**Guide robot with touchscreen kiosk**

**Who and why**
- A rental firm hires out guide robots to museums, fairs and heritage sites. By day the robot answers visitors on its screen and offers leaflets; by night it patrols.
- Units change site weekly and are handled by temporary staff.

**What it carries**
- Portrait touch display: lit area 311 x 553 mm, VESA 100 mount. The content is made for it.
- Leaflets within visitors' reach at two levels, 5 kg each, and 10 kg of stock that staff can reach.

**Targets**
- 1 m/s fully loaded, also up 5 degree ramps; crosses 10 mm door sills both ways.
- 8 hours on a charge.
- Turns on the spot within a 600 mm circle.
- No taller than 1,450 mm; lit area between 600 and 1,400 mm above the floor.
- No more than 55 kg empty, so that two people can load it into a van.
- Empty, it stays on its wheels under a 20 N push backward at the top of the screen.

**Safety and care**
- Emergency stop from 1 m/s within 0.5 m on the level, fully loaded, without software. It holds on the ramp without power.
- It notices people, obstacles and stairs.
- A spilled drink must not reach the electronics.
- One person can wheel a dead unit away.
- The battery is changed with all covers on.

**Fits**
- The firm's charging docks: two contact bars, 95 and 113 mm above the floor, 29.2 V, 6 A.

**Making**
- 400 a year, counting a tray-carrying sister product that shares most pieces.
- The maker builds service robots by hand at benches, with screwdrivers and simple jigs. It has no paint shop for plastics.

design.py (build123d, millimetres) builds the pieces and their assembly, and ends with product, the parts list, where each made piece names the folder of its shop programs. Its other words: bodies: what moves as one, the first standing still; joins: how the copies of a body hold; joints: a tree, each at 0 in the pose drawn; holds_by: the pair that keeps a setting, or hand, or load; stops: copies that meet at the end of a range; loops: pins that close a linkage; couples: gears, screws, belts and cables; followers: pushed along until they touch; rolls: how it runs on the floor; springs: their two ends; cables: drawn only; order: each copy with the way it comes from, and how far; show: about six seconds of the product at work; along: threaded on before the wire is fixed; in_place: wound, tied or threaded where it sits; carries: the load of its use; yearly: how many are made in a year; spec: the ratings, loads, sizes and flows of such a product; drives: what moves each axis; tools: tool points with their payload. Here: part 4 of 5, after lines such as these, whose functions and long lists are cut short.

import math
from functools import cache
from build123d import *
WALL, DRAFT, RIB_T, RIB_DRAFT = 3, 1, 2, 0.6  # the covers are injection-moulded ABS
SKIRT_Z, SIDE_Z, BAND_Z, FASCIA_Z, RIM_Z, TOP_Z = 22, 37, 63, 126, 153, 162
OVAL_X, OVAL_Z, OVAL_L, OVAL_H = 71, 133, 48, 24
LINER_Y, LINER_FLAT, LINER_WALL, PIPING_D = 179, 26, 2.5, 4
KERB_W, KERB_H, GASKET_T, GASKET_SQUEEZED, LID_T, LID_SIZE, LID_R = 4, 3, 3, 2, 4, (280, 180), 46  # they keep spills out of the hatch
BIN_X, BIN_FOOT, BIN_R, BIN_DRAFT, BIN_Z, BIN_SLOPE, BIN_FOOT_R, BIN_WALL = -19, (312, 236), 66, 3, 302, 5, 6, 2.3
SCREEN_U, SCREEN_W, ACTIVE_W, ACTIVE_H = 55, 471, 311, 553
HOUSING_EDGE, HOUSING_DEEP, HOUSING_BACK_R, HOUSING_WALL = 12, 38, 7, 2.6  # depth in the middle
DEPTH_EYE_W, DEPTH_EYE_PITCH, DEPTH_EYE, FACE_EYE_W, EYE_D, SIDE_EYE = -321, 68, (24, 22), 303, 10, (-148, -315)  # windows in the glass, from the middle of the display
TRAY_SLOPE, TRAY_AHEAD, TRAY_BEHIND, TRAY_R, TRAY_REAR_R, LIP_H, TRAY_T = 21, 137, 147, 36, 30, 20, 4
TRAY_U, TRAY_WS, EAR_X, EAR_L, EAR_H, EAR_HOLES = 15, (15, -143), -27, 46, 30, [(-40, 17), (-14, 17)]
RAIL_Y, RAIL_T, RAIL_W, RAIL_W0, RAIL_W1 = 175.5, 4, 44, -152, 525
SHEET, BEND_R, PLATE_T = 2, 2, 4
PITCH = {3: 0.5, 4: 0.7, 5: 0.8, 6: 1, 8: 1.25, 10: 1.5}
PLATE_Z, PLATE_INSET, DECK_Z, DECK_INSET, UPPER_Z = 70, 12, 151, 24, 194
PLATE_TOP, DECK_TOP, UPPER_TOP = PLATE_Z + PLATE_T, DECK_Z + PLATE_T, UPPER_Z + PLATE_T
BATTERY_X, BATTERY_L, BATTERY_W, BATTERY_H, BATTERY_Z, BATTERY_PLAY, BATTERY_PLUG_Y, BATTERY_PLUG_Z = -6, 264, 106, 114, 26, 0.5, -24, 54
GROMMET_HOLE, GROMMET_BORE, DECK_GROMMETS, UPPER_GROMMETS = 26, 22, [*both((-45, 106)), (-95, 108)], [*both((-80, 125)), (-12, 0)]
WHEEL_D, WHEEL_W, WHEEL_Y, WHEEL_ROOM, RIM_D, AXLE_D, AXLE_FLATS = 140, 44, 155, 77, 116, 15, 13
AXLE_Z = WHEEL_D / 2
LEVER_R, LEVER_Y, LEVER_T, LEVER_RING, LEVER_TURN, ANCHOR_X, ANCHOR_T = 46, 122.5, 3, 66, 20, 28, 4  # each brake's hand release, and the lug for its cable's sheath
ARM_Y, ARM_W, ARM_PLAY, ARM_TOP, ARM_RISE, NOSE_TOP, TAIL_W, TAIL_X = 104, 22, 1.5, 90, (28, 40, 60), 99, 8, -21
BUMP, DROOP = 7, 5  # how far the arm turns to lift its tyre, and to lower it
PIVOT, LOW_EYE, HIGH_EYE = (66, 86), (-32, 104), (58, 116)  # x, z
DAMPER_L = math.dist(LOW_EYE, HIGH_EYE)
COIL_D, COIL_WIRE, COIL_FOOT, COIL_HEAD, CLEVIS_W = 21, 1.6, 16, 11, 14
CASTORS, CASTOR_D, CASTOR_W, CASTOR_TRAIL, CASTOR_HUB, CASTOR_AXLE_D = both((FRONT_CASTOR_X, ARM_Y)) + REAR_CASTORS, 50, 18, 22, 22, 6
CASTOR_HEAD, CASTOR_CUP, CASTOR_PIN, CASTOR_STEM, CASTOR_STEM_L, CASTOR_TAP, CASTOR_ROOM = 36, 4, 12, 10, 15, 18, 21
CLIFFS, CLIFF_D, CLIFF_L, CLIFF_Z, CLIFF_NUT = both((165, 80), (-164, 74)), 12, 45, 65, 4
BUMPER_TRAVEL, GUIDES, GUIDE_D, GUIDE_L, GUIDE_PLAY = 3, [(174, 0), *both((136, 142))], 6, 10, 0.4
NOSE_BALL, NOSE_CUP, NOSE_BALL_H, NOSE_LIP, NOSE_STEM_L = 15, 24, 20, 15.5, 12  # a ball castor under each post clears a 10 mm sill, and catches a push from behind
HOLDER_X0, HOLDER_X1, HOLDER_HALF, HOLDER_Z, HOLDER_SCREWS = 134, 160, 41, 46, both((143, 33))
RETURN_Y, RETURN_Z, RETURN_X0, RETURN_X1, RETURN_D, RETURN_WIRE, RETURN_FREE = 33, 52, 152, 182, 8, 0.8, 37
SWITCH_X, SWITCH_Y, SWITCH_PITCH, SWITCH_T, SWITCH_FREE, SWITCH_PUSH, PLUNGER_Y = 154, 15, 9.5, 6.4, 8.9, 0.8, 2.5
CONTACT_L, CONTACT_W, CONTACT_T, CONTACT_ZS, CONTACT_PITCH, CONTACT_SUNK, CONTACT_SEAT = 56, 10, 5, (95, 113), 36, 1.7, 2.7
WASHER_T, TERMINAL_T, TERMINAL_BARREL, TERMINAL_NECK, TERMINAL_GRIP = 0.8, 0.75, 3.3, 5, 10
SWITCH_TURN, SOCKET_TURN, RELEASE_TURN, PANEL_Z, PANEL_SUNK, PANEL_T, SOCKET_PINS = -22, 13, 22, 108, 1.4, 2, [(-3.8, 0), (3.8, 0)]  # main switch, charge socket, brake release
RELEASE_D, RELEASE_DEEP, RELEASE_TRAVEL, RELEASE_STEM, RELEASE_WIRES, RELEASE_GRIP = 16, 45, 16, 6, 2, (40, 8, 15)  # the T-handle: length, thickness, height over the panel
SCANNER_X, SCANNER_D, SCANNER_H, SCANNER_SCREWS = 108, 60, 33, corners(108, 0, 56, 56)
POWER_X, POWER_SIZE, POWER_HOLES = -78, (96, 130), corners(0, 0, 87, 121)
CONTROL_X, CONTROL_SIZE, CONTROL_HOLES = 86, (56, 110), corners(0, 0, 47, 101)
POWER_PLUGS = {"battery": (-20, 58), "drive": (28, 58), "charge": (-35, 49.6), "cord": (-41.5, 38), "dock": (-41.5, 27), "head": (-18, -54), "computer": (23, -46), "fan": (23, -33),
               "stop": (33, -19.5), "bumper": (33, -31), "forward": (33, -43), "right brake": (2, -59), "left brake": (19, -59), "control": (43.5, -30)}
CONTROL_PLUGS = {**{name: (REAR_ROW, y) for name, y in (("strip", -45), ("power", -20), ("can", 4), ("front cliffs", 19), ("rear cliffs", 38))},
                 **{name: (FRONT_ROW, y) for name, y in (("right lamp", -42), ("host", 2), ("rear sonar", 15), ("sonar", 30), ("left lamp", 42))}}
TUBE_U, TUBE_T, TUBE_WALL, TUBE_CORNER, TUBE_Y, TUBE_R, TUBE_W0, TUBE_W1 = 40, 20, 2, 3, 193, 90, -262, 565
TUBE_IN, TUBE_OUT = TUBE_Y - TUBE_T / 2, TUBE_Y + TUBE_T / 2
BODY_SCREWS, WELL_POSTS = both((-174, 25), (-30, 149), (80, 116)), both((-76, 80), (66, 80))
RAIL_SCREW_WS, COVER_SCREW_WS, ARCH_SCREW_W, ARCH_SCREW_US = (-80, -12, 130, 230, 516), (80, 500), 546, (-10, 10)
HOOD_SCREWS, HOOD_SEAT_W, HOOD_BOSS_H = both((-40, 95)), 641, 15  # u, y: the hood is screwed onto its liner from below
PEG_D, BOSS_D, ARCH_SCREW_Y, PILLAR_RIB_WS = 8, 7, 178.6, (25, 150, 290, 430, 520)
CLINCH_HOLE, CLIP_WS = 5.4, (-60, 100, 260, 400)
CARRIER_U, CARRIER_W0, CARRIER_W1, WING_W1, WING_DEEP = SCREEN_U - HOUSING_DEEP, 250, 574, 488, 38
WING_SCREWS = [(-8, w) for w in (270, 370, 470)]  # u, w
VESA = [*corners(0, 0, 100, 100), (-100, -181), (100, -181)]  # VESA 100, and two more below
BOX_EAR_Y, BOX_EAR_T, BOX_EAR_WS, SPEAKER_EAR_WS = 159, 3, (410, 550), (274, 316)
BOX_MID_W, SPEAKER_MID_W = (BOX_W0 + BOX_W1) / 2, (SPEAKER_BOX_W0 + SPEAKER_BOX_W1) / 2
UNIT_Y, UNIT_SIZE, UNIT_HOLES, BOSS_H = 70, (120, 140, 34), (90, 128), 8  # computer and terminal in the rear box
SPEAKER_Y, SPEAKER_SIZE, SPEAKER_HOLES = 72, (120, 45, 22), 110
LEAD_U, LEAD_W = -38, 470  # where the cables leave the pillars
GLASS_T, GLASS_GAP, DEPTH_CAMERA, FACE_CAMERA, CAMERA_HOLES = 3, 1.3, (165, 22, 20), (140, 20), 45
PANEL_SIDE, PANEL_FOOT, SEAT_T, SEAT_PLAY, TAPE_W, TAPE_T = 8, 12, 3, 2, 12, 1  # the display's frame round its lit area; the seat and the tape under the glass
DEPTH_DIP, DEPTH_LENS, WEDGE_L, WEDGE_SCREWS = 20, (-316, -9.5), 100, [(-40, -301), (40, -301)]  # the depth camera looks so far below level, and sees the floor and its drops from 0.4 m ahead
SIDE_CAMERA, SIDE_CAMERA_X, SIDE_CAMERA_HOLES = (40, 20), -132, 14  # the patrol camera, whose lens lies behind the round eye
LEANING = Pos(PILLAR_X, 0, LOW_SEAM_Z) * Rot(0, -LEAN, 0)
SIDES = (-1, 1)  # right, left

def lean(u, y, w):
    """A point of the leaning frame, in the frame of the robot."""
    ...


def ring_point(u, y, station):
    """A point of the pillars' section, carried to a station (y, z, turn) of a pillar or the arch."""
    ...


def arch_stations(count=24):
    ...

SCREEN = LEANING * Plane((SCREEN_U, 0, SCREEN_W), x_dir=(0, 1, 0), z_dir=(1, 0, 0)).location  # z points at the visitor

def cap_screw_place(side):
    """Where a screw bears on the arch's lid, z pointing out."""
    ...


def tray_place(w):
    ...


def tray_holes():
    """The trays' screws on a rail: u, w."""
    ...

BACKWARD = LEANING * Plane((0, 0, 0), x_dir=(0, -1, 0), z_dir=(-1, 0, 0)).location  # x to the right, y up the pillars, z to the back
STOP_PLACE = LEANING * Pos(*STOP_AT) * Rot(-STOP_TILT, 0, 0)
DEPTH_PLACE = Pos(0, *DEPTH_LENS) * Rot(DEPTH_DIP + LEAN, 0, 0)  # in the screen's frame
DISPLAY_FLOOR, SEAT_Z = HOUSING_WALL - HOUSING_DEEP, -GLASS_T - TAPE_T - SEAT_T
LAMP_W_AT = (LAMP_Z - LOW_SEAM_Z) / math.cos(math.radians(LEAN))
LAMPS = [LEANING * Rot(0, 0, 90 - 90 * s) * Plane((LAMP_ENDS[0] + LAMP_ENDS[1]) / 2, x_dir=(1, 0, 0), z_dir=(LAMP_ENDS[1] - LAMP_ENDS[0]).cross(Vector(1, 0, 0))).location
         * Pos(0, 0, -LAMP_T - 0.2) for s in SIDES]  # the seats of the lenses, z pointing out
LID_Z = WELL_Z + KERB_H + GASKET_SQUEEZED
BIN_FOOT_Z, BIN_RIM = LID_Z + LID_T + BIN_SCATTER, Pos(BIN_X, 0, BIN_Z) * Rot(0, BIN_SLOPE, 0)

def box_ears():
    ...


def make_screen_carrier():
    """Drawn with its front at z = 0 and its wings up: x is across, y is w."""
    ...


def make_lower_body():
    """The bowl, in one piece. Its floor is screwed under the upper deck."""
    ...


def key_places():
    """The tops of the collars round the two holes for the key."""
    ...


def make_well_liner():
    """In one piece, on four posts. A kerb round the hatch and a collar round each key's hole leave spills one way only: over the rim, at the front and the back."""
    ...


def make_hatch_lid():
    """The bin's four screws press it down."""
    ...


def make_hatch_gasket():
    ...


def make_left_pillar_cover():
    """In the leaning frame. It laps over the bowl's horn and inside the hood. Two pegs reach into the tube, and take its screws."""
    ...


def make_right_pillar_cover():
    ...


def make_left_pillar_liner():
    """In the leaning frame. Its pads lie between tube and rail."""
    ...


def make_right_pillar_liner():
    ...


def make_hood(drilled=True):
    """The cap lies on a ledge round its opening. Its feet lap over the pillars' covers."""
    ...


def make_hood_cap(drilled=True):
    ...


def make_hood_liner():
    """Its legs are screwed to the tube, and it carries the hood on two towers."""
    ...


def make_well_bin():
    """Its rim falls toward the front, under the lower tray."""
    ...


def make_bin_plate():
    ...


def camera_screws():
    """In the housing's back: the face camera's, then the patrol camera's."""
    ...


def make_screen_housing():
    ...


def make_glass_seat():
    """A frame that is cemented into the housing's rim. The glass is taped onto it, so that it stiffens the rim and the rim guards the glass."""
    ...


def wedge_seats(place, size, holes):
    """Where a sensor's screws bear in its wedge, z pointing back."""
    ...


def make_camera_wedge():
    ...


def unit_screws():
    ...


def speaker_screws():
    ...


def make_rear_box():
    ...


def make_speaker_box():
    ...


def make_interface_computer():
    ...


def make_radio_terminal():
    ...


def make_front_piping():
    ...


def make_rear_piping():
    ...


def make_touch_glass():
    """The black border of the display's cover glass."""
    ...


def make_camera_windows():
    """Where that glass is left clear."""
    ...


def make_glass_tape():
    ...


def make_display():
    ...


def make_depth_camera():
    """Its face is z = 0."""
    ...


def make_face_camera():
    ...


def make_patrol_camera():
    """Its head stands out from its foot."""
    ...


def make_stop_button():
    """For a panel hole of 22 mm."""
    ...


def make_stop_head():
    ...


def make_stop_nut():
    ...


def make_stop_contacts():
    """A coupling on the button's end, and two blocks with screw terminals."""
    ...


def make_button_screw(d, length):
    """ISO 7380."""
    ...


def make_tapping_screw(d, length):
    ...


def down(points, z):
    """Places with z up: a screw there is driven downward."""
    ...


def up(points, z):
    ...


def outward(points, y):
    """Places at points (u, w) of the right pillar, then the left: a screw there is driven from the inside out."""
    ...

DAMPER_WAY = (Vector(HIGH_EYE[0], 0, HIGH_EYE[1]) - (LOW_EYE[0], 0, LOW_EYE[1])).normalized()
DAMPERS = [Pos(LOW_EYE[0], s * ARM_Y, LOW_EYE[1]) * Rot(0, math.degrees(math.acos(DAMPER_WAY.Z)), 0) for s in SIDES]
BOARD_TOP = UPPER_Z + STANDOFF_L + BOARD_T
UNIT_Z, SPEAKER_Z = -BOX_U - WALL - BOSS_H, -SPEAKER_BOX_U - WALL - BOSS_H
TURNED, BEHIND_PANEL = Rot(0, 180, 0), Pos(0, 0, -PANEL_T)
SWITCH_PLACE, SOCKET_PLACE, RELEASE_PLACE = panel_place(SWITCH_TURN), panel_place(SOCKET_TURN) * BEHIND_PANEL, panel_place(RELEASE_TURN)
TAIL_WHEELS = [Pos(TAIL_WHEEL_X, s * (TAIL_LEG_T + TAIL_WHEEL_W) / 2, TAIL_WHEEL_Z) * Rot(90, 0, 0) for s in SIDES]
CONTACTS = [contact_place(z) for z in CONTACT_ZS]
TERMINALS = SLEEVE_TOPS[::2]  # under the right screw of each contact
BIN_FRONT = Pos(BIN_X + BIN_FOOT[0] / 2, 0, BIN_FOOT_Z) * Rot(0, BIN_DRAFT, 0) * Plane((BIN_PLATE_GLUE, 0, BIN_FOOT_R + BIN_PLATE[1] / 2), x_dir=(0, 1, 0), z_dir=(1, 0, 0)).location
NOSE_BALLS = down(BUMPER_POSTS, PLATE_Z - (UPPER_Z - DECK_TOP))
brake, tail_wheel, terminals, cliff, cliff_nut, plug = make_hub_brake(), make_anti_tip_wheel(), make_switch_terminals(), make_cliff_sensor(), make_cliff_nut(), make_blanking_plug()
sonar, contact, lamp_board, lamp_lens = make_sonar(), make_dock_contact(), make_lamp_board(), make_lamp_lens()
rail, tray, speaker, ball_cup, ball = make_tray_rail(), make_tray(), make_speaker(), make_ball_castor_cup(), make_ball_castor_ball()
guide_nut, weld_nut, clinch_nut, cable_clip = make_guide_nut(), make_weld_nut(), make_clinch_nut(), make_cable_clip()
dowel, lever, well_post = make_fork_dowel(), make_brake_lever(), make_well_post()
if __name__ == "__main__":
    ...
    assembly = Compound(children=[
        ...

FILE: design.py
        *[LEANING * Plane((0, s * TUBE_OUT, LAMP_W_AT), x_dir=(0, 0, 1), z_dir=(0, s, 0)).location * lamp_board for s in SIDES],  # Lamp board
        *[place * lamp_lens for place in LAMPS],  # Lamp lens
        LEANING * make_lower_body(),  # Lower body-1
        *[place * well_post for place in down(WELL_POSTS, UPPER_TOP)],  # Well post
        *[place * make_button_screw(4, 12) for place in up(WELL_POSTS, UPPER_Z)],  # Well post screw
        LEANING * make_well_liner(),  # Well liner-1
        *[place * plug for place in key_places()],  # Blanking plug
        Pos(0, 0, LID_Z - GASKET_T) * make_hatch_gasket(),  # Hatch gasket-1
        Pos(0, 0, LID_Z) * make_hatch_lid(),  # Hatch lid-1
        Pos() * make_well_bin(),  # Well bin-1
        BIN_FRONT * make_bin_plate(),  # Bin plate-1
        *[place * make_button_screw(4, 25) for place in down(WELL_POSTS, BIN_FOOT_Z + BIN_WALL)],  # Bin screw
        LEANING * make_right_pillar_cover(),  # Right pillar cover-1
        LEANING * make_left_pillar_cover(),  # Left pillar cover-1
        LEANING * make_right_pillar_liner(),  # Right pillar liner-1
        LEANING * make_left_pillar_liner(),  # Left pillar liner-1
        *[LEANING * Pos(0, s * (RAIL_Y + RAIL_T / 2), 0) * Rot(90, 0, 0) * rail for s in SIDES],  # Tray rail
        *[place * make_button_screw(4, 10) for place in outward([(0, w) for w in RAIL_SCREW_WS], RAIL_Y)],  # Rail screw
        *[place * make_tapping_screw(3.5, 32) for place in outward([(0, w) for w in COVER_SCREW_WS], RAIL_Y)],  # Cover screw
        LEANING * make_hood_liner(),  # Hood liner-1
        LEANING * make_hood(),  # Hood-1
        LEANING * make_hood_cap(),  # Hood cap-1
        *[place * make_tapping_screw(3.5, 9.5) for place in outward([(u, ARCH_SCREW_W) for u in ARCH_SCREW_US], ARCH_SCREW_Y)],  # Arch screw
        *[place * make_tapping_screw(3.5, 13) for place in [LEANING * seat for seat in up(HOOD_SCREWS, HOOD_SEAT_W - LINER_WALL)] + [cap_screw_place(s) for s in SIDES]],  # Trim screw
        STOP_PLACE * make_stop_button(),  # Emergency stop button-1
        STOP_PLACE * make_stop_head(),  # Emergency stop head-1
        STOP_PLACE * Pos(0, 0, 2 - WALL) * make_stop_nut(),  # Emergency stop nut-1
        STOP_PLACE * make_stop_contacts(),  # Emergency stop contacts-1
        Pos() * make_front_piping(),  # Front piping-1
        Pos() * make_rear_piping(),  # Rear piping-1
        *[tray_place(w) * tray for w in TRAY_WS],  # Tray
        *[place * make_button_screw(4, 8) for place in outward(tray_holes(), RAIL_Y - TRAY_T)],  # Tray screw
        BACKWARD * Pos(0, 0, -CARRIER_U) * make_screen_carrier(),  # Screen carrier-1
        *[place * make_button_screw(4, 6) for place in outward(WING_SCREWS, RAIL_Y - SHEET)],  # Carrier screw
        *[BACKWARD * place * clinch_nut for place in up(box_ears(), -CARRIER_U)],  # Clinch nut
        SCREEN * make_screen_housing(),  # Screen housing-1
        SCREEN * Pos(0, 0, SEAT_Z) * make_glass_seat(),  # Glass seat-1
        SCREEN * Pos(0, 0, SEAT_Z + SEAT_T) * make_glass_tape(),  # Glass tape-1
        SCREEN * make_display(),  # Touch display-1
        SCREEN * make_touch_glass(),  # Touch glass-1
        SCREEN * make_camera_windows(),  # Camera windows-1
        *[SCREEN * Pos(x, y, -HOUSING_DEEP - SHEET) * TURNED * make_button_screw(4, 10) for x, y in VESA],  # Display screw
        SCREEN * make_camera_wedge(),  # Camera wedge-1
        SCREEN * DEPTH_PLACE * make_depth_camera(),  # Depth camera-1
        *[SCREEN * place * make_button_screw(3, 8) for place in wedge_seats(DEPTH_PLACE, DEPTH_CAMERA, CAMERA_HOLES)],  # Wedge screw
        SCREEN * Pos(0, FACE_EYE_W, 0) * make_face_camera(),  # Face camera-1
        SCREEN * Pos(SIDE_CAMERA_X, SIDE_EYE[1], 0) * make_patrol_camera(),  # Patrol camera-1
        *[SCREEN * place * make_button_screw(3, 6) for place in up(camera_screws(), -HOUSING_DEEP)],  # Camera screw
        *[SCREEN * place * make_tapping_screw(3.5, 9.5) for place in up(WEDGE_SCREWS, -HOUSING_DEEP)],  # Housing screw
        BACKWARD * make_rear_box(),  # Rear box-1
        BACKWARD * Pos(UNIT_Y, BOX_MID_W, UNIT_Z) * TURNED * make_interface_computer(),  # Interface computer-1
        BACKWARD * Pos(-UNIT_Y, BOX_MID_W, UNIT_Z) * TURNED * make_radio_terminal(),  # 5G terminal-1
        BACKWARD * make_speaker_box(),  # Speaker box-1
        *[BACKWARD * Pos(s * SPEAKER_Y, SPEAKER_MID_W, SPEAKER_Z) * TURNED * speaker for s in SIDES],  # Loudspeaker
        *[BACKWARD * place * make_tapping_screw(3.5, 9.5) for place in up(unit_screws(), UNIT_Z - 2) + up(speaker_screws(), SPEAKER_Z - 2)],  # Unit screw
        *[BACKWARD * place * make_button_screw(4, 8) for place in down(box_ears(), SHEET - CARRIER_U + BOX_EAR_T)],  # Box screw
    ])


# ---------------------------------------------------------------- the product
def xyz(v):
    return [round(c, 4) + 0 for c in Vector(v)]


def copies(name, first, last=None):
    """Copies 1 to first of a piece, or first to last."""
    return [f"{name}-{k}" for k in (range(first, last + 1) if last else range(1, first + 1))]


def put(names, way=None, travel=60):
    names = [names] if isinstance(names, str) else names
    return {"put": names, "from": xyz(Vector(way).normalized()), "travel": travel} if way else {"put": names}


def z_of(place):
    return Plane(place).z_dir


def made(name, material, finish, **more):
    return {name: {"folder": name.lower().replace(" ", "_").replace("-", "_"), "material": material, "finish": finish, **more}}


def bought(name, what, material=None, finish=None, grams=None, **more):
    return {name: {"bought": what, **{k: v for k, v in (("material", material), ("finish", finish), ("grams", grams)) if v}, **more}}


def thread(d, start, end, male=False, pitch=None):
    return {"male": male, "d": d, "pitch": pitch or PITCH[d], "from": xyz(start), "to": xyz(end)}


def cable(d, colour, *points, on=(), ends_on="frame"):
    """A cable through points; the first ones and the last may lie on other bodies."""
    points = [Vector(p) for p in points]
    legs = [(b - a).normalized() for a, b in zip(points, points[1:])]
    ways = [legs[0], *((a + b).normalized() for a, b in zip(legs, legs[1:])), legs[-1]]
    bodies = [*on, *["frame"] * (len(points) - len(on) - 1), ends_on]
    return {"d": d, "finish": f"{colour} rubber", "through": [[body, xyz(p), xyz(way)] for body, p, way in zip(bodies, points, ways)]}


def power_plug(name, high=8, dx=0, dy=0):
    x, y = POWER_PLUGS[name]
    return POWER_X + x + dx, y + dy, BOARD_TOP + high


def into_control(name, dy=0):
    """Down into an upright socket of the control board."""
    x, y = CONTROL_PLUGS[name]
    return [(CONTROL_X + x - 2, y + dy, BOARD_TOP + 22), (CONTROL_X + x, y + dy, BOARD_TOP + 8)]


def up_pillar(side, u, y):
    """From the bowl round the bend of the tube and up beside it."""
    bend = [lean(u, side * (TUBE_Y - TUBE_R + (y - TUBE_Y + TUBE_R) * math.sin(a)), TUBE_W0 + TUBE_R - (y - TUBE_Y + TUBE_R) * math.cos(a)) for a in (0.55, 0.9, 1.25, math.pi / 2)]
    return bend + [lean(u, side * y, w) for w in CLIP_WS]

def into_box(side, dw=0):
    return [lean(-35, side * 197, 430 + dw), lean(LEAD_U, side * 188, 455 + dw), lean(LEAD_U, side * 170, 471 + dw), lean(LEAD_U, side * 148, 474 + dw)]


def over_tube(name, y0, dy=0):
    """From behind the cross tube, at y0, over it and into the control board."""
    x, y = CONTROL_PLUGS[name]
    y += dy
    return [(-2, (4 * y0 + y) / 5, 234), (18, (y0 + y) / 2, 243), (48, (y0 + 7 * y) / 8, 244), (CONTROL_X + x - 13, y, 240), *into_control(name, dy)]


def to_control(name, dx, y, dy=0):
    """From over the driver through the middle grommet, and on to the control board."""
    return [(dx - 21, y, 187), (dx - 13, y, 195), (dx - 11, y, 212), *over_tube(name, y, dy)]


def into_plug(name):
    """Down into an upright socket of the power board."""
    return [power_plug(name, 21), power_plug(name, 10)]


def through_deck(side, dx, dy):
    """Up through a grommet at the side of the upper deck."""
    x, y = UPPER_GROMMETS[1]
    return [(x + dx, side * (y + dy), UPPER_Z - 4), (x + dx, side * (y + dy), UPPER_TOP + 4)]


def over_driver(side, dx, dy):
    """Up through the base deck, and in over the driver."""
    return [(-58 + dx, side * 84, 132), (-47 + dx, side * (104 + dy), 144), (-45 + dx, side * (106 + dy), 157), (-47 + dx, side * (103 + dy), 174), (-46 + dx, side * 85, 187),
            (-36 + dx, side * 30, 187)]


def along_battery(side, z, dx, dy):
    """Back beside the battery, and up over the driver."""
    return [(85, side * 62, z), (0, side * 61, z), (-40, side * 64, z), *over_driver(side, dx, dy)]


def from_battery(dy):
    """Out of the battery's socket, toward the grommet behind it."""
    x = BATTERY_X - BATTERY_L / 2 - 6
    return [(x, BATTERY_PLUG_Y + dy, BATTERY_PLUG_Z), (x - 6, BATTERY_PLUG_Y + dy, BATTERY_PLUG_Z + 1)]


def release_cable(side):
    """From the lug of a brake to the end of the handle's barrel; the right one crosses over the battery."""
    way = [(-76, 116, 114), (-98, 100, 108)] if side > 0 else [(-76, -116, 118), (-92, -92, 126), (-95, -64, 140), (-94, -44, 145), (-94, 44, 145), (-95, 62, 139), (-102, 77, 122)]
    return [*((x, side * LEVER_Y, AXLE_Z + LEVER_R) for x in (-ANCHOR_X - ANCHOR_T, -54)), *way, *((RELEASE_PLACE * Pos(side * RELEASE_WIRES, 0, -RELEASE_DEEP - z)).position for z in (12, 0))]


def on_screen(*points):
    return [(SCREEN * Pos(*p)).position for p in points]


UP, DOWN, AHEAD = (0, 0, 1), (0, 0, -1), (1, 0, 0)
FACING, BACK_WALL = z_of(SCREEN), z_of(CONTACTS[0])
HANDS = [(1, -1, "right"), (2, 1, "left")]  # number of the copy, side, name
CASTOR_NAMES = ["front right", "front left", "rear right", "rear left"]
WHITE, GREY, BLACK = "white plastic", "light grey plastic", "black plastic"  # the covers are moulded in their colours
STEEL, STRONG_STEEL, ALLOY, SOFT_ALLOY = "mild steel S235", "structural steel S355", "aluminium 6061-T6", "aluminium 5052-H32"
HUB = "brushless servo hub motor 5.5 inch, 24 V 100 W, 3.5 N m rated, 7 N m peak, 200 rpm, 1024 line encoder and Hall sensors, with spring-applied brake 3 N m, 24 V 8 W, hand release and microswitch"
DAMPER = "coil-over damper 90 mm, stroke 18 mm, spring 1.2 N/mm with free length 80 mm, adjustable preload"  # it adds about 6 N at each tyre, and calms the rocker
CASTOR = "swivel castor, stem or bolt hole 50 x 18, M10 x 15, 40 kg"
BALL_CASTOR = "miniature ball transfer unit, ball 15, body 24 x 20, stud M8 x 12, nylon ball, 20 kg"
RELEASE = "twist-lock pull control with T-handle, M16 x 1, stroke 16, for two Bowden cables"
TERMINAL = "crimp ring terminal M3, red, 0.5-1.5 mm2"
SOCKET = "GX aviation connector, 16 mm panel socket, 2 pins, 125 V, 7 A"
DISPLAY = "25 inch touch display with bonded cover glass, 12 V 22 W, VESA 100"
STOP = "emergency stop button 22 mm, 40 mm head, twist release, 2 NC"
MICROSWITCH = "subminiature microswitch 20 x 10 x 6.4, 5 A 250 V, solder"
LOCKED, PATCHED = " with thread lock", " with nylon locking patch"  # the patch where adhesive would crack ABS, or reach contacts and boards


def camera_threads(back, holes=CAMERA_HOLES):
    return [thread(3, (s * holes / 2, 0, back), (s * holes / 2, 0, back + 6)) for s in SIDES]


def wheel_module(k, s, hand):
    out = (0, s, 0)
    return [{"group": f"{hand} wheel unit", "steps": [
        put(f"Swing arm-{k}"), put(f"Pivot bush-{2 * k - 1}", (0, -1, 0), 12), put(f"Pivot bush-{2 * k}", (0, 1, 0), 12),
        put([f"Damper body-{k}", f"Damper rod-{k}", f"Damper spring-{k}"], DAMPER_WAY, 30), put(f"Lower damper pin-{k}", out, 30), put(f"Damper clip-{k + 2}", AHEAD, 8),
        {"group": f"{hand} fork", "steps": [put(f"Pivot fork-{k}"), put(copies("Fork dowel", 2 * k - 1, 2 * k), DOWN, 15)]},
        put(f"@{hand} fork", UP, 100), put([f"Pivot pin-{k}", f"Upper damper pin-{k}"], out, 50), put([f"Pivot clip-{k}", f"Damper clip-{k}"], AHEAD, 20),
        put([f"Hub motor stator-{k}", f"Hub motor rotor-{k}", f"Hub motor brake-{k}", f"Brake lever-{k}", f"Tyre-{k}", *copies("Hub bearing", 2 * k - 1, 2 * k)], DOWN, 70),
        put(f"Axle cap-{k}", DOWN, 20), put(copies("Axle screw", 2 * k - 1, 2 * k), DOWN, 25)]},
        put(f"@{hand} wheel unit", UP, 110), put(copies("Fork screw", 2 * k - 1, 2 * k), DOWN, 20)]


def from_inside(name, each, first=1, travel=40):
    """Screws that go in from between the pillars: the right ones, then the left."""
    return [put(copies(name, first + n * each, first + (n + 1) * each - 1), (0, -s, 0), travel) for n, s in enumerate(SIDES)]


product = {
    "name": "Mobile guide robot with touchscreen kiosk",
    "yearly": 400,  # kiosks and tray carriers together, which share base, body and frame
    "pieces": {
        **made("Chassis plate", STRONG_STEEL, "zinc steel"), **made("Battery cradle", STEEL, "zinc steel"), **made("Battery strap", STEEL, "zinc steel"),
        **made("Strap pad", "foam", "black foam"), **made("Deck spacer", ALLOY, "aluminium"), **made("Base deck", STRONG_STEEL, "zinc steel"),
        **made("Gap post", "free-cutting steel 11SMnPb30", "zinc steel"), **made("Swing arm", ALLOY, "aluminium"), **made("Pivot fork", ALLOY, "aluminium"),
        **made("Anti-tip bracket", STEEL, "zinc steel"), **made("Anti-tip pin", "stainless steel 303", "stainless steel"),
        **made("Axle cap", STEEL, "zinc steel"), **made("Pivot pin", "stainless steel 303", "stainless steel"),
        **made("Upper damper pin", "stainless steel 303", "stainless steel"), **made("Lower damper pin", "stainless steel 303", "stainless steel"),
        **made("Bumper spring", "stainless steel 304", "stainless steel"), **made("Switch holder", "PA12", "grey plastic"),
        **made("Bumper", "ABS", BLACK), **made("Skirt", "ABS", BLACK), **made("Base shell", "ABS", WHITE),
        **made("Base top", "ABS", BLACK), **made("Strip lens", "acrylic", "#9ff0c0 plastic"),
        **made("Dock contact", "brass C260", "nickel"), **made("Contact sleeve", "brass C360", "nickel"),
        **made("Upper deck", STEEL, "black paint"), **made("Gusset", STEEL, "black paint"), **made("Upright frame", STEEL, "black paint"),
        **made("Lower body", "ABS", WHITE), **made("Well liner", "ABS", GREY), **made("Well post", ALLOY, "aluminium"), **made("Bin plate", SOFT_ALLOY, "aluminium"),
        **made("Right pillar cover", "ABS", WHITE), **made("Left pillar cover", "ABS", WHITE), **made("Right pillar liner", "ABS", GREY), **made("Left pillar liner", "ABS", GREY),
        **made("Hood", "ABS", WHITE), **made("Hood cap", "ABS", WHITE), **made("Hood liner", "ABS", GREY), **made("Well bin", "ABS", "black plastic"),
        **made("Hatch lid", "ABS", "black plastic"), **made("Hatch gasket", "foam", "black foam"), **made("Glass seat", "ABS", "black plastic"), **made("Camera wedge", "PA12", "grey plastic"),
        **made("Lamp lens", "acrylic", "#ffffff plastic"), **made("Tray rail", STEEL, "black paint"), **made("Tray", SOFT_ALLOY, "black paint"), **made("Screen carrier", STEEL, "white paint"),
        **made("Screen housing", "ABS", "white plastic"), **made("Rear box", "ABS", WHITE), **made("Speaker box", "ABS", WHITE),
        **made("Power board", "FR4", "green"), **made("Control board", "FR4", "green"), **made("Lamp board", "FR4", "white"),
        **bought("Hub motor stator", HUB, "steel", "steel", 1250), **bought("Hub motor rotor", HUB, "aluminium", "black paint", 850),
        **bought("Hub motor brake", HUB, "steel", "zinc steel", 480), **bought("Hub bearing", HUB, "steel", "steel", 39), **bought("Tyre", HUB, "polyurethane rubber", "black rubber", 230),
        **bought("Brake lever", HUB, "steel", "zinc steel", 30), **bought("Fork dowel", "ISO2338 4x12"),
        **bought("Damper body", DAMPER, "aluminium", "black paint", 28), **bought("Damper rod", DAMPER, "steel", "steel", 22), **bought("Damper spring", DAMPER, "spring steel", "blue paint", 9),
        **bought("Castor head", CASTOR, "zinc steel", "zinc steel", 37, threads=[thread(CASTOR_STEM, (0, 0, 0), (0, 0, CASTOR_STEM_L), True)]),  # with thread lock
        **bought("Castor fork", CASTOR, "zinc steel", "zinc steel", 57), **bought("Castor wheel", CASTOR, "rubber", "dark grey rubber", 32), **bought("Castor nut", "ISO4032 M10" + LOCKED),
        **bought("Ball castor cup", BALL_CASTOR, "zinc steel", "zinc steel", 40, threads=[thread(8, (0, 0, 0), (0, 0, NOSE_STEM_L), True)]),  # with thread lock
        **bought("Ball castor ball", BALL_CASTOR, "pa6", "white nylon", 2),
        **bought("Anti-tip wheel", "solid wheel 30 x 11, bore 6, plain bearing, rubber on nylon, 25 kg", "pa6", "black rubber", 7), **bought("Anti-tip clip", "DIN6799 4"),
        **bought("Pivot bush", "flanged plain bush 10 x 12 x 7, flange 18, plastic", "filled pa6 with solid lubricant", "dark grey plastic", 0.56),
        **bought("Rubber buffer", "FOOT 12x4"), **bought("Pivot clip", "DIN6799 8"), **bought("Damper clip", "DIN6799 4"),
        **bought("Battery", "LiFePO4 battery pack 25.6 V 30 Ah with BMS protection, fuse 40 A, charge port with fuse 10 A, thermistor and CAN gauge", "abs", "blue plastic", 6800),
        **bought("Servo driver", "two-channel hub servo driver 24 V, 2 x 15 A, CAN, forward limit input", "aluminium", "black paint", 420),
        **bought("Motion computer", "fanless Linux computer 12 V 10 W", "aluminium", "dark grey paint", 420),
        **bought("Interface computer", "Android computer with audio amplifier 12 V 8 W", "aluminium", "dark grey paint", 480),
        **bought("5G terminal", "5G router with four antennas 12 V 5 W", "aluminium", "grey paint", 520),
        **bought("Laser scanner", "2D laser scanner, lidar 25 m, 5 V 2 W", "pc", "black plastic", 170),
        **bought("Depth camera", "depth camera USB 5 V 2 W", "aluminium", "#1c1f24 paint", 110, threads=camera_threads(-DEPTH_CAMERA[2])),
        **bought("Face camera", "camera with four-microphone array USB 5 V 1 W", "abs", "#1c1f24 plastic", 60, threads=camera_threads(DISPLAY_FLOOR)),
        **bought("Patrol camera", "low-light camera USB 5 V 1 W", "abs", "#1c1f24 plastic", 24, threads=camera_threads(DISPLAY_FLOOR, SIDE_CAMERA_HOLES)),
        **bought("Ultrasonic sensor", "ultrasonic range sensor 5 V, RS485", "abs", "#a9aaad plastic", 14),
        **bought("Cliff sensor", "photoelectric sensor M12 with background suppression, range 100 mm, 12 V 0.3 W, NPN", "brass", "nickel", 20,
                 threads=[thread(CLIFF_D, (0, 0, 0), (0, 0, CLIFF_L - 10), True, 1)]),
        **bought("Cliff sensor nut", "panel nut M12 x 1", "brass", "nickel", 4, threads=[thread(CLIFF_D, (0, 0, 0), (0, 0, -CLIFF_NUT), pitch=1)]),
        **bought("Touch display", DISPLAY, "steel", "#e8eadf plastic", 4100, threads=[thread(4, (x, y, DISPLAY_FLOOR), (x, y, DISPLAY_FLOOR + 8)) for x, y in VESA]),
        **bought("Touch glass", DISPLAY, "glass", "#0a0a0a plastic", 620), **bought("Camera windows", DISPLAY, "glass", "clear", 13),
        **bought("Glass tape", "double-sided acrylic foam tape 12 x 1", "foam", "black foam", 18), **bought("Blanking plug", "rubber blanking plug for a 16 mm hole", "rubber EPDM", "black rubber", 1.1),
        **bought("Loudspeaker", "boxed loudspeaker 4 ohm 10 W", "abs", "black plastic", 110), **bought("Fan", "fan 40 x 10, 12 V 0.8 W", "pbt", "black plastic", 14),
        **bought("LED strip", "flexible RGB LED strip 12 V 3 W, self-adhesive", "silicone", "white plastic", 12),
        **bought("Front piping", "rubber EPDM cord 4 mm", "rubber EPDM", "black rubber", 28), **bought("Rear piping", "rubber EPDM cord 4 mm, long", "rubber EPDM", "black rubber", 36),
        **bought("Grommet", "rubber grommet 26 x 22 x 4", "rubber", "black rubber", 2), **bought("Cable clip", "self-adhesive cable clip 9 x 15, nylon", "pa6", "black plastic", 1),
        **bought("Emergency stop button", STOP, "pa6", "yellow plastic", 14, threads=[thread(22, (0, 0, -13), (0, 0, -0.5), True, 1.5)]), **bought("Emergency stop head", STOP, "pa6", "red plastic", 14),
        **bought("Emergency stop nut", STOP, "pa6", "grey plastic", 4, threads=[thread(22, (0, 0, -8), (0, 0, -2), pitch=1.5)]), **bought("Emergency stop contacts", STOP, "pa6", "grey plastic", 28),
        **bought("Main switch", "main switch 22 mm, 2 pole, 30 V 25 A", "pa6", "black plastic", 30, threads=[thread(22, (0, 0, 0), (0, 0, -12), True, 1)]),
        **bought("Brake release barrel", RELEASE, "nickel brass", "nickel", 55, threads=[thread(RELEASE_D, (0, 0, 0), (0, 0, -15), True, 1)]),
        **bought("Brake release handle", RELEASE, "stainless steel 304", "stainless steel", 27),
        **bought("Brake release nut", RELEASE, "nickel brass", "nickel", 2.4, threads=[thread(RELEASE_D, (0, 0, -PANEL_T), (0, 0, -PANEL_T - 3), pitch=1)]),
        **bought("Charge socket", SOCKET, "zinc alloy, nickel plated", "nickel", 9.6, threads=[thread(16, (0, 0, 0), (0, 0, 11.5), True, 1)]),
        **bought("Socket insert", SOCKET, "phenolic", "black plastic", 1.2), **bought("Socket pins", SOCKET, "brass, silver plated", "brass", 0.91),
        **bought("Switch nut", "panel nut M22 x 1", "brass", "nickel", 4, threads=[thread(22, (0, 0, 0), (0, 0, -3), pitch=1)]),
        **bought("Socket nut", SOCKET, "brass, nickel plated", "nickel", 1.4, threads=[thread(16, (0, 0, 2), (0, 0, 4), pitch=1)]),
        **bought("Bumper switch", MICROSWITCH, "pbt", "black plastic", 1.3), **bought("Switch plunger", MICROSWITCH, "pbt", "red plastic", 0.02),
        **bought("Switch terminals", MICROSWITCH, "brass", "silver-plated", 0.28),
        **bought("Guide screw", "shoulder screw 6 x 10, M5", "steel", "blackened steel", 6, threads=[thread(5, (0, 0, -GUIDE_L), (0, 0, -GUIDE_L - 9.5), True)]),
        **bought("Weld nut", "hexagon weld nut DIN 929 M4", "steel", "black paint", 1.3, threads=[thread(4, (0, 0, 3.5), (0, 0, -0.6))]),
        **bought("Guide nut", "ISO4032 M5" + LOCKED), **bought("Clinch nut", "CLINCH M4"), **bought("Bracket screw", "ISO7380 M4x12" + LOCKED), **bought("Holder screw", "ISO7380 M4x8" + LOCKED),
        **bought("Standoff", "STANDOFF M3x10"),  # of the grade for sheet up to 88 HRB
        **bought("Fork screw", "ISO4762 M5x12" + LOCKED), **bought("Axle screw", "ISO4762 M6x16" + LOCKED),
        **bought("Cradle screw", "ISO7380 M4x6" + LOCKED), **bought("Spacer screw", "ISO7380 M6x16" + LOCKED), **bought("Post screw", "ISO7380 M8x16" + LOCKED), **bought("Lug screw", "ISO7380 M4x8" + PATCHED),
        **bought("Ring terminal", TERMINAL, "copper, tinned", "tin", 0.42), **bought("Terminal sleeve", TERMINAL, "pvc", "red plastic", 0.08),
        **bought("Contact washer", "spring lock washer M3, DIN 127 B, 3.1 x 6.2 x 0.8", "spring steel", "zinc steel", 0.114),
        **bought("Contact screw", "ISO7380 M3x12" + PATCHED), **bought("Board screw", "ISO7380 M3x6" + PATCHED), **bought("Camera screw", "ISO7380 M3x6" + PATCHED), **bought("Fan screw", "ISO7380 M3x14" + PATCHED),
        **bought("Deck screw", "ISO7380 M4x6" + PATCHED), **bought("Tray screw", "ISO7380 M4x8" + LOCKED, finish="blackened steel"), **bought("Carrier screw", "ISO7380 M4x6" + LOCKED), **bought("Box screw", "ISO7380 M4x8" + PATCHED),
        **bought("Rail screw", "ISO7380 M4x10" + LOCKED, finish="blackened steel"), **bought("Display screw", "ISO7380 M4x10" + PATCHED),
        **bought("Switch screw", "TAPPING 2.2x13"), **bought("Skirt screw", "TAPPING 4.2x13"), **bought("Unit screw", "TAPPING 3.5x9.5"),
        **bought("Housing screw", "TAPPING 3.5x9.5"), **bought("Wedge screw", "ISO7380 M3x8" + PATCHED), **bought("Arch screw", "TAPPING 3.5x9.5"),
        **bought("Well post screw", "ISO7380 M4x12" + PATCHED), **bought("Bin screw", "ISO7380 M4x25" + PATCHED, finish="blackened steel"),
        **bought("Trim screw", "TAPPING 3.5x13", finish="blackened steel"), **bought("Cover screw", "TAPPING 3.5x32", finish="blackened steel"),
    },
    "bodies": {
        "frame": ["Chassis plate-1"],
        **{f"{hand} arm": [f"Swing arm-{k}", f"Axle cap-{k}", f"Hub motor stator-{k}", f"Hub motor brake-{k}", f"Castor head-{k}", f"Lower damper pin-{k}", f"Damper clip-{k + 2}",
                           *copies("Pivot bush", 2 * k - 1, 2 * k), *copies("Axle screw", 2 * k - 1, 2 * k)] for k, s, hand in HANDS},
        **{f"{hand} wheel": [f"Hub motor rotor-{k}", f"Tyre-{k}", *copies("Hub bearing", 2 * k - 1, 2 * k)] for k, s, hand in HANDS},
        **{f"{hand} damper": [f"Damper body-{k}"] for k, s, hand in HANDS}, **{f"{hand} damper rod": [f"Damper rod-{k}"] for k, s, hand in HANDS},
        **{f"{name} castor": [f"Castor fork-{k}"] for k, name in enumerate(CASTOR_NAMES, 1)}, **{f"{name} castor wheel": [f"Castor wheel-{k}"] for k, name in enumerate(CASTOR_NAMES, 1)},
        **{f"{hand} anti-tip wheel": [f"Anti-tip wheel-{k}"] for k, s, hand in HANDS}, **{f"{hand} plunger": [f"Switch plunger-{k}"] for k, s, hand in HANDS},
        **{f"{hand} nose ball": [f"Ball castor ball-{k}"] for k, s, hand in HANDS}, **{f"{hand} brake lever": [f"Brake lever-{k}"] for k, s, hand in HANDS},
        "bumper": ["Bumper-1"], "stop head": ["Emergency stop head-1"], "release handle": ["Brake release handle-1"],
    },
    "joins": [
        *[[f"Pivot bush-{n}", f"Swing arm-{(n + 1) // 2}", "press"] for n in range(1, 5)], *[[f"Fork dowel-{n}", f"Pivot fork-{(n + 1) // 2}", "press"] for n in range(1, 5)],
        *[[name, "Chassis plate-1", "glue"] for name in copies("Rubber buffer", 4)], ["Strap pad-1", "Battery strap-1", "glue"],
        ["Socket insert-1", "Charge socket-1", "crimp"],  # as bought
        *[[name, "Upper deck-1", "press"] for name in copies("Standoff", 8)],
        ["Hatch gasket-1", "Hatch lid-1", "glue"], *[[name, "Well liner-1", "press"] for name in copies("Blanking plug", 2)], ["Bin plate-1", "Well bin-1", "glue"],
        ["Glass seat-1", "Screen housing-1", "glue"], ["Glass tape-1", "Glass seat-1", "glue"], ["Glass tape-1", "Touch glass-1", "glue"],
        *[[name, other, "weld"] for name in copies("Gusset", 2) for other in ("Upper deck-1", "Upright frame-1")],  # MIG fillets
        *[[name, "Upright frame-1", "weld"] for name in copies("Weld nut", 10)], *[[name, "Screen carrier-1", "press"] for name in copies("Clinch nut", 8)],
        *[[name, "Upright frame-1", "glue"] for name in copies("Cable clip", 8)],
        *[[name, "Base shell-1", "glue"] for name in copies("Ultrasonic sensor", 3)], ["LED strip-1", "Base top-1", "glue"], ["Strip lens-1", "Base top-1", "glue"],
        *[[name, "Lower body-1", "glue"] for name in copies("Lamp lens", 2)],
        *[[name, "Upright frame-1", "glue"] for name in copies("Lamp board", 2)],  # thermal tape
        *[[f"{end} piping-1", f"{hand} pillar liner-1", "glue"] for end in ("Front", "Rear") for hand in ("Right", "Left")],  # and on along the well's and the hood's liners
    ],
    "joints": [
        *[joint for k, s, hand in HANDS for joint in (
            {"name": f"{hand} suspension", "type": "hinge", "on": "frame", "moves": f"{hand} arm", "at": [PIVOT[0], s * ARM_Y, PIVOT[1]], "axis": [0, 1, 0], "range": [-DROOP, BUMP],
             "holds_by": "load"},  # the floor sets it, under tyre and castor
            {"name": f"{hand} anti-tip roll", "type": "hinge", "on": "frame", "moves": f"{hand} anti-tip wheel", "at": xyz(TAIL_WHEELS[k - 1].position), "axis": [0, 1, 0]},
            {"name": f"{hand} nose roll", "type": "hinge", "on": "frame", "moves": f"{hand} nose ball", "at": xyz((NOSE_BALLS[k - 1] * Pos(0, 0, NOSE_BALL / 2 - NOSE_BALL_H)).position), "axis": [0, 1, 0]},
            {"name": f"{hand} wheel", "type": "hinge", "on": f"{hand} arm", "moves": f"{hand} wheel", "at": [0, s * WHEEL_Y, AXLE_Z], "axis": [0, 1, 0]},
            {"name": f"{hand} brake lever", "type": "hinge", "on": f"{hand} arm", "moves": f"{hand} brake lever", "at": [0, s * LEVER_Y, AXLE_Z], "axis": [0, -1, 0], "range": [0, LEVER_TURN]},
            {"name": f"{hand} damper swing", "type": "hinge", "on": "frame", "moves": f"{hand} damper", "at": [HIGH_EYE[0], s * ARM_Y, HIGH_EYE[1]], "axis": [0, 1, 0]},
            {"name": f"{hand} damper stroke", "type": "slide", "on": f"{hand} damper", "moves": f"{hand} damper rod", "at": [LOW_EYE[0], s * ARM_Y, LOW_EYE[1]], "axis": xyz(DAMPER_WAY)},
            {"name": f"{hand} bumper switch", "type": "slide", "on": "frame", "moves": f"{hand} plunger", "at": [SWITCH_X - SWITCH_FREE + SWITCH_PUSH, s * SWITCH_Y - PLUNGER_Y, HOLDER_Z - SWITCH_T / 2],
             "axis": [1, 0, 0], "range": [-SWITCH_PUSH, round(1 - SWITCH_PUSH, 1)]})],
        *[joint for name, (x, y), on in zip(CASTOR_NAMES, CASTORS, ("right arm", "left arm", "frame", "frame")) for joint in (
            {"name": f"{name} swivel", "type": "hinge", "on": on, "moves": f"{name} castor", "at": [x, y, PLATE_Z], "axis": [0, 0, 1]},
            {"name": f"{name} castor roll", "type": "hinge", "on": f"{name} castor", "moves": f"{name} castor wheel", "at": [x - CASTOR_TRAIL, y, CASTOR_D / 2], "axis": [0, 1, 0]})],
        {"name": "bumper", "type": "slide", "on": "frame", "moves": "bumper", "at": [*GUIDES[0], BAND_Z], "axis": [-1, 0, 0], "range": [0, BUMPER_TRAVEL]},
        {"name": "emergency stop", "type": "slide", "on": "frame", "moves": "stop head", "at": xyz(STOP_PLACE.position), "axis": xyz(-z_of(STOP_PLACE)), "range": [0, 5]},
        {"name": "brake release", "type": "slide", "on": "frame", "moves": "release handle", "at": xyz(RELEASE_PLACE.position), "axis": xyz(z_of(RELEASE_PLACE)), "range": [0, RELEASE_TRAVEL],
         "holds_by": ["Brake release handle-1", "Brake release barrel-1"]},
    ],
    "loops": [{"between": [f"{hand} damper rod", f"{hand} arm"], "at": [LOW_EYE[0], s * ARM_Y, LOW_EYE[1]], "axis": [0, 1, 0]} for k, s, hand in HANDS],
    "couples": [{"follows": f"{hand} brake lever", "drive": "brake release", "ratio": LEVER_TURN / RELEASE_TRAVEL, "cable": True} for k, s, hand in HANDS],
    "stops": [
        *[{"joint": f"{hand} suspension", "at": at, "between": [f"Swing arm-{k}", f"Rubber buffer-{k + n}"]} for k, s, hand in HANDS for at, n in ((BUMP, 0), (-DROOP, 2))],
        *[{"joint": "bumper", "at": at, "between": ["Bumper-1", stop]} for at, stop in ((0, "Guide screw-1"), (BUMPER_TRAVEL, "Gap post-4"), (BUMPER_TRAVEL, "Gap post-5"))],
    ],
    "followers": [{"joint": f"{hand} bumper switch", "between": [f"Switch plunger-{k}", "Bumper-1"], "toward": -1} for k, s, hand in HANDS],
    "springs": [
        *[{"copy": f"Damper spring-{k}", "from": [f"{hand} damper rod", xyz((DAMPERS[k - 1] * Pos(0, 0, COIL_FOOT)).position)],
           "to": [f"{hand} damper", xyz((DAMPERS[k - 1] * Pos(0, 0, DAMPER_L - COIL_HEAD)).position)]} for k, s, hand in HANDS],
        *[{"copy": f"Bumper spring-{k}", "from": ["frame", [RETURN_X0, s * RETURN_Y, RETURN_Z]], "to": ["bumper", [RETURN_X1, s * RETURN_Y, RETURN_Z]]} for k, s, hand in HANDS],
    ],
    "drives": [{"joint": f"{hand} wheel", "by": [f"Hub motor stator-{k}", f"Hub motor rotor-{k}"], "rated": 3.5, "peak": 7, "speed": 1200, "brake": True} for k, s, hand in HANDS],
    "rolls": {"along": [1, 0, 0], "wheels": [*[[f"{hand} wheel", f"Tyre-{k}"] for k, s, hand in HANDS],
                                             *[[f"{name} castor roll", f"Castor wheel-{k}"] for k, name in enumerate(CASTOR_NAMES, 1)]]},
    "tools": [{"on": f"Tray-{k}", "at": xyz(tray_place(w).position), "payload_kg": 5} for k, w in enumerate(TRAY_WS, 1)]
             + [{"on": "Well bin-1", "at": [BIN_X, 0, BIN_FOOT_Z + BIN_WALL], "payload_kg": 10}],
    "carries": [{"on": ["Tray-1"], "newtons": 50}, {"on": ["Tray-2"], "newtons": 50}, {"on": ["Well bin-1"], "newtons": 100}],
    # Rails
    #   25.6 V, 20 A: battery > main switch > power board (fuse 25 A).
    #   Charger, 29.2 V, 6 A: charge socket and dock contacts, each through a fuse of 8 A and a diode of its own > the battery's charge port, on a pair of leads of its own.
    #     So the robot charges in 5 h with the main switch off, and stays off. Neither the battery nor the other inlet makes an inlet live.
    #   25.6 V drive rail, 15 A peak: two relays of 30 A in series > servo driver > both hub motors (phases, Hall sensors and encoder in one cable each).
    #     The first closes onto 47 ohm, which charges the driver; the second then bridges that resistor.
    #   25.6 V brake rail, 0.7 A, fused: first relay > brake relay > both brakes > chopper, which holds them open at half voltage after 0.3 s. Nothing else feeds this rail.
    #   12 V, 5 A, twice, with a fuse in every branch: one converter > motion computer, control board, fan, stop chain; the other up the right pillar > interface computer, 5G terminal, display.
    #   Control board, each behind a resettable fuse: 12 V > LED strip, each lamp board, cliff sensors; 5 V > ultrasonic sensors. USB 5 V: motion computer > scanner; interface computer > cameras.
    #   At 1 m/s the battery gives 65 W to the converters, 5 W to the brakes and 14 W to the drives: 90 % of its 768 Wh last 8.2 h.
    # Inputs and outputs
    #   Stop chain: the stop button's first contact, the microswitch in each brake and both bumper switches feed all three relays' coils. If one opens, the drives lose power and the brakes
    #     close at once, with no controller in between: 86 N stop the laden robot from its working speed of 1 m/s in 0.4 m, and hold it on 1 in 12. The button's second contact goes to the controller.
    #   Backing off: once the robot stands, the controller may bridge the bumper switches alone, for 2 s at 0.1 m/s. They also feed the driver's forward limit input, so it can then only reverse.
    #   The T-handle at the back lifts both brakes by cable, with or without power, and locks by a twist. Their microswitches then keep the drives off while the robot is wheeled away.
    #   The coils' other ends are switched through a watchdog, which lets go 0.1 s after the controller's last heartbeat, and while the charger's cord is live.
    #   The controller reads the chain, the bumper, both inlets and the rail behind each of the three relays, and starts only on a command and if no contact has welded. It parks the robot with the brakes closed.
    #   It stops the robot when a cliff sensor loses the floor, or the motion computer, which watches the floor ahead by the depth camera, says so or falls silent. It also reads the ultrasonic sensors, and drives the LED strip and the lamp boards.
    #   CAN joins motion computer, control board, servo driver and battery gauge. Ethernet joins the computers, up the left pillar. The interface computer drives the loudspeakers.
    # The leads from the base end in plugs on the two boards under the hatch; the scanner's has slack for lifting the body
    # Cores that run together are drawn as one cable, without their plugs
    "cables": [
        cable(6, "red", *from_battery(-7), (-159, -29.5, 63), (-162, -28, 77), (-164, -33, 102), (-166, -54, 127), (-157, -80, 135), (-148, -96, 129), (-146, -99.4, 118.5)),  # battery to main switch
        cable(6, "red", (SWITCH_PLACE * Pos(0, 0, -32)).position, (-131, -93, 110), (-119, -82, 124), (-114, -66, 141), (-113, -50, 145), (-113, -25, 145), (-112, 25, 145), (-112, 50, 145), (-109, 66, 141), (-102, 90, 137),
              (-96, 107, 144), (-95, 111, 158), (-89, 119, 176), *through_deck(1, -4, -2), (-90, 112, 215), (-97, 94, 214), power_plug("battery", 5, dy=22), power_plug("battery", 5, dy=7)),
        cable(4, "orange", *from_battery(2), (-157, -21.5, 63), (-160, -20, 78), (-159, -10, 104), (-152, 14, 131), (-139, 34, 144.5), (-129, 62, 143), (-116, 92, 141), (-102, 104, 144), (-99, 102, 158),
              (-92, 114, 180), *through_deck(1, -1, -8), (-88, 104, 224), (-106, 78, 232), (-112, 56, 232), *into_plug("charge")),  # to the battery's charge port
        cable(4, "orange", (SOCKET_PLACE * Pos(0, 0, -12)).position, (-166, 62, 110), (-162, 65, 121), (-155, 78, 132), (-134, 100, 134), (-110, 108, 137), (-102, 108, 146), (-101, 108, 157), (-96, 122, 178),
              *through_deck(1, -6, 4), (-96, 122, 220), (-116, 92, 228), (-121, 54, 233), *into_plug("cord")),
        *[cable(2.5, colour, *((place * Pos(x, 0, TERMINAL_BARREL / 2)).position for x in (TERMINAL_NECK + 4, TERMINAL_NECK + TERMINAL_GRIP + 4)), (-177, 14, z + 5), (-171, 40, 134 + 2 * s), (-160, 72, 142 + 2 * s),
                (-124, 112, 139 + 2 * s), (-104, 114, 143 + s), (-99 + s, 115, 157), (-90 + s, 130, 178), *through_deck(1, s - 1, 7), (-94, 128, 222 + s), (-122, 94, 229 + s), (-127, 46, 232 + s), *into_plug("dock"))
          for s, colour, z, place in zip(SIDES, ("black", "red"), CONTACT_ZS, TERMINALS)],
        cable(6, "red", power_plug("drive", 5, dy=7), power_plug("drive", 7, dy=22), (-57, 98, 220), (-69, 116, 214), *through_deck(1, 4, -3)[::-1], (-66, 113, 176), (-50, 94, 170), (-31, 85, 170),
              (-27, 70, 170)),  # drive rail
        *[cable(5, "black", (0, s * 87, 82), (-1, s * 87, 96), (-12, s * 88, 118), (-30, s * 96, 134), (-41, s * 102, 146), (-41, s * 103, 160), (-30, s * 100, 177), (-5, s * 94, 178), (10, s * 83, 172),
                (13, s * 70, 170), on=[f"{hand} arm"]) for k, s, hand in HANDS],  # motors
        *[cable(3, "black", (18, s * 128, 103), (19, s * 128, 117), (10, s * 127, 131), (-12, s * 123, 138), (-34, s * 114, 143), (-41, s * 111, 156), (-52, s * 120, 176), *through_deck(s, 7, 3), *way,
                *into_plug(f"{hand} brake"), on=[f"{hand} arm"])
          for (k, s, hand), way in zip(HANDS, ([(-68, -120, 219), (-64, -94, 227), (-68, -68, 231)], [(-62, 124, 222), (-34, 92, 231), (-22, 50, 238), (-24, -30, 239), (-46, -56, 236)]))],  # brakes and their microswitches
        *[cable(4, "black", *release_cable(s), on=[f"{hand} arm"]) for k, s, hand in HANDS],  # the sheaths of the brake release, and the wires in them
        *[cable(1.5, "grey", (-3, s * LEVER_Y, AXLE_Z + LEVER_R), *release_cable(s), (RELEASE_PLACE * Pos(s * RELEASE_WIRES, 0, 4 - RELEASE_DEEP)).position, on=[f"{hand} brake lever", f"{hand} arm"], ends_on="release handle")
          for k, s, hand in HANDS],
        cable(2, "grey", *into_plug("forward")[::-1], (-34, -32, 232), (-20, -12, 220), (-16, -5, 204), (-17, -5, 192), (-19, -18, 184), (-12, -50, 184), (0, -79, 184), (2, -80, 174), (2, -70, 170)),  # forward limit of the driver
        cable(2.5, "green", power_plug("battery", 5, dx=-4, dy=7), (-106, 80, 209), (-128, 76, 207), (-137, 40, 204), (-139, 8, UPPER_TOP + 1.5)),  # bond of the frame, under a screw
        cable(2, "black", (-75, -112, 162), (-70, -116, 166), (-72, -126, 178), *through_deck(-1, 2, 7), (-74, -122, 221), (-66, -84, 232), (-58, -46, 235), *into_plug("fan")),
        cable(4, "red", (-86, -54, 178), (-87, -92, 177), (-85, -115, 180), *through_deck(-1, -4, -3), (-82, -112, 220), (-68, -88, 227), (-58, -60, 232), *into_plug("computer")),
        cable(5, "red", *into_plug("head")[::-1], (-95, -70, 233), (-86, -102, 230), (-64, -130, 228), (-35, -138, 227), *up_pillar(-1, -30, 197), *into_box(-1),
              lean(-48, -122, 476), lean(-68, -104, 480), lean(-84, -100, 481)),  # 12 V to the head
        cable(5, "blue", (-72, 54, 180), (-73, 90, 181), (-78, 112, 183), *through_deck(1, 0, 2), (-68, 134, 217), (-25, 135, 228), *up_pillar(1, -30, 197), *into_box(1), lean(-40, 100, 476),
              lean(-46, 10, 488), lean(-62, -28, 496), lean(-84, -36, 498)),  # Ethernet
        cable(3, "yellow", *into_plug("stop")[::-1], (-40, -4, 234), (-28, 50, 234), (-38, 100, 229), (-42, 130, 224), *up_pillar(1, -34.5, 200.5), lean(-34, 203, 520),
              *(ring_point(-31, 198, station) for station in arch_stations()[2:4]), *((STOP_PLACE * Pos(-5, y, z)).position for y, z in ((25, -38), (13, -39)))),  # stop button
        cable(4, "grey", *into_plug("control")[::-1], (-24, -30, 232), *over_tube("power", -30)),
        cable(2.5, "green", (25, -70, 170), (25, -80, 174), (20, -78, 186), (-10, -40, 187), (-30, -14, 186), *to_control("can", 3, -3.5)),  # CAN to the driver
        cable(2.5, "green", *from_battery(9), (-154, -17, 63), (-154, -17, 78), (-150, -10, 108), (-144, 4, 134), (-132, 24, 144), (-122, 56, 144), (-115, 80, 131), (-98, 94, 129), (-90, 102, 141), (-89, 104, 155), (-84, 101, 170),
              (-62, 90, 184), (-14, 84, 184), (-8, 77, 174), (-8, 70, 170)),  # battery gauge
        cable(1.5, "grey", (163.3, -14.2, 42.8), (168, -14, 45), (168, -10, 49), (165, 0, 49.5), (167, 10, 48.5), (166.5, 12.5, 44.5), (163.3, 7.5, 42.8)),  # the bumper switches' closing contacts in series, and a lead from each end
        *[cable(1.5, "grey", (163.3, y, 42.8), (169, y, 45), (169, s * 10, 52), (163, s * 2.5, 53), (150, s * 1.5, 55), (141, s * 1.5, 62), (140, s * 1.5, 76), (140, 6, 92 - s), (137, 36, 104 - s), (130, 59, 110 - s), (112, 63, 112 - s),
                *along_battery(1, 112 - s, -5, 3 + s), (-25, 4 + s, 187), (-19, 2 + s, 197), (-21, s - 4, 219), (-32, s - 34, 233), *into_plug("bumper")) for s, y in zip(SIDES, (-23, 15.8))],
        cable(2.5, "grey", (128, -163.5, 144), (121, -169.5, 144), (111, -169, 142), (107, -156, 136), (110, -125, 128), (108, -80, 120), *along_battery(-1, 118, -5, 3), *to_control("strip", 0, -8)),
        cable(2.5, "grey", (84, 179, OVAL_Z), (86, 168, OVAL_Z), (104, 135, 128), (106, 82, 122), *along_battery(1, 120, -2, 7), *to_control("sonar", 4, 5)),
        cable(2.5, "grey", (84, -179, OVAL_Z), (86, -168, OVAL_Z), (112, -135, 124), (130, -70, 130), (136, 0, 132), (130, 70, 130), (110, 140, 122), (82, 166, 130), (78, 179, OVAL_Z)),  # RS485 from sensor to sensor
        cable(2.5, "grey", (-187, -8, OVAL_Z), (-176, -20, 135), (-168, -48, 141), (-150, -66, 143), (-126, -60, 134), (-100, -63, 131), (-78, -70, 130), *over_driver(-1, -2, 7), *to_control("rear sonar", 4, -7)),
        *[cable(2.5, "black", (x, y, CLIFF_Z + CLIFF_L), (x - 3, y - s, 120), (148, s * 72, 127), (116, s * 64, 126), *along_battery(s, 126, 1, 7), *to_control("front cliffs", -2, s * 2.5, s * 3))
          for s, (x, y) in zip(SIDES, CLIFFS)],
        *[cable(2.5, "black", (x, y, CLIFF_Z + CLIFF_L), (x + 1, y, 117), (-153, s * 74, 122), (-130, s * 68, 121), (-104, s * 64, 116), (-80, s * 72, 120), *over_driver(s, -4, -5), *to_control("rear cliffs", 6, s * 1.5, s * 3))
          for s, (x, y) in zip(SIDES, CLIFFS[2:])],

        cable(3, "black", lean(-84, -38, 480), lean(-55, -28, 474), lean(-10, -14, 468),
              *on_screen((-9, -5, -40), (-9, -12, -31), (-10, -40, -30), (-20, -150, -31), (-80, -262, -30), (-116, -290, -26), (SIDE_CAMERA_X + 10, SIDE_EYE[1] + SIDE_CAMERA[1] / 2, -24))),  # patrol camera
        cable(3, "black", (SCANNER_X, 0, DECK_TOP), (SCANNER_X - 1, -2, 149), (99, -14, 145.5), (78, -48, 145.5), (56, -62, 144), (0, -62, 143), (-42, -66, 143), (-58, -92, 138), (-49, -111, 142), (-46, -112, 157), (-42, -122, 172),
              (-20, -138, 174), (20, -134, 176), (24, -104, 184), (-10, -88, 188), (-50, -82, 186), (-62, -70, 181), (-62, -54, 178)),  # scanner
        cable(3, "black", (-52, 18, 186), *to_control("host", -1, 7)),  # computer to control board
        *[cable(2, "white", *into_control(f"{hand} lamp")[::-1], (96, s * 70, 230), (78, s * 115, 228), *up_pillar(s, 26, 196)[:4], lean(23, s * 203, -140), lean(16, s * 205, -126), lean(3, s * 205.5, -114), lean(0, s * 205.5, -103))
          for k, s, hand in HANDS],
        cable(5, "black", lean(-84, -30, 462), lean(-62, -26, 463), lean(-25, -6, 469), lean(10, 0, 471), lean(31, 0, 471)),  # video, touch and 12 V to the display
        *[cable(3, "black", lean(-84, -22, 471 + s * 16), lean(-55, -16, 471 + s * 14), lean(-10, 0, 471 + s * 8), lean(16, 0, 471 + s * 10), lean(24, 0, 471 + s * 24), lean(24, 0, 471 + s * 150), *end)
          for s, end in ((-1, [lean(26, 58, SCREEN_W - 270), (SCREEN * DEPTH_PLACE * Pos(65, 0, -DEPTH_CAMERA[2])).position]), (1, [lean(26, 0, SCREEN_W + FACE_EYE_W - FACE_CAMERA[1] / 2)]))],  # cameras
        cable(5, "blue", lean(-84, -45, 520), lean(-68, -40, 516), lean(-56, 0, 508), lean(-66, 48, 500), lean(-84, 56, 498)),  # Ethernet and 12 V to the 5G terminal
        *[cable(2.5, "red", lean(-84, -50 + s * 4, 440), lean(-62, -42 + s * 4, 438), lean(-22, -6 + s * 3, 420), lean(-10, s * 2.5, 396), lean(-10, s * 2.5, 330), lean(-22, s * 14, 306), lean(-56, s * 50, 296),
                lean(-73, s * 56, 295)) for s in SIDES],  # loudspeakers
    ],
    "order": [
        put("Chassis plate-1"), put(copies("Rubber buffer", 4), UP, 10), *wheel_module(*HANDS[0]), *wheel_module(*HANDS[1]),
        *[put([f"Castor head-{k}", f"Castor fork-{k}", f"Castor wheel-{k}"], DOWN, 60) for k in range(1, 5)], put(copies("Castor nut", 2), UP, 20), put("Grommet-7", UP, 15),
        {"group": "anti-tip", "steps": [
            put("Anti-tip bracket-1"), *[put(f"Anti-tip wheel-{k}", (0, s, 0), 10) for k, s, hand in HANDS], put("Anti-tip pin-1", (0, 1, 0), 45), put("Anti-tip clip-1", AHEAD, 20)]},
        put("@anti-tip", DOWN, 70), put(copies("Bracket screw", 2), UP, 20), put(copies("Gap post", 4, 5), DOWN, 45), put(copies("Post screw", 7, 8), UP, 25),
        *[put([f"Ball castor cup-{k}", f"Ball castor ball-{k}"], DOWN, 20) for k in (1, 2)],
        put(copies("Cliff sensor", 4), UP, 20), put(copies("Cliff sensor nut", 4), DOWN, 10), put(copies("Cliff sensor nut", 5, 8), UP, 40),
        {"group": "strap", "steps": [put("Battery strap-1"), put("Strap pad-1", DOWN, 70)]}, put("@strap", UP, 75), put(copies("Cradle screw", 5, 6), UP, 15),
        put(copies("Deck spacer", 6), UP, 80), put(copies("Spacer screw", 6), DOWN, 25),
        put("Switch holder-1", DOWN, 50), put(copies("Holder screw", 2), DOWN, 35), put(copies("Bumper spring", 2), AHEAD, 40), put("Bumper-1", AHEAD, 110),
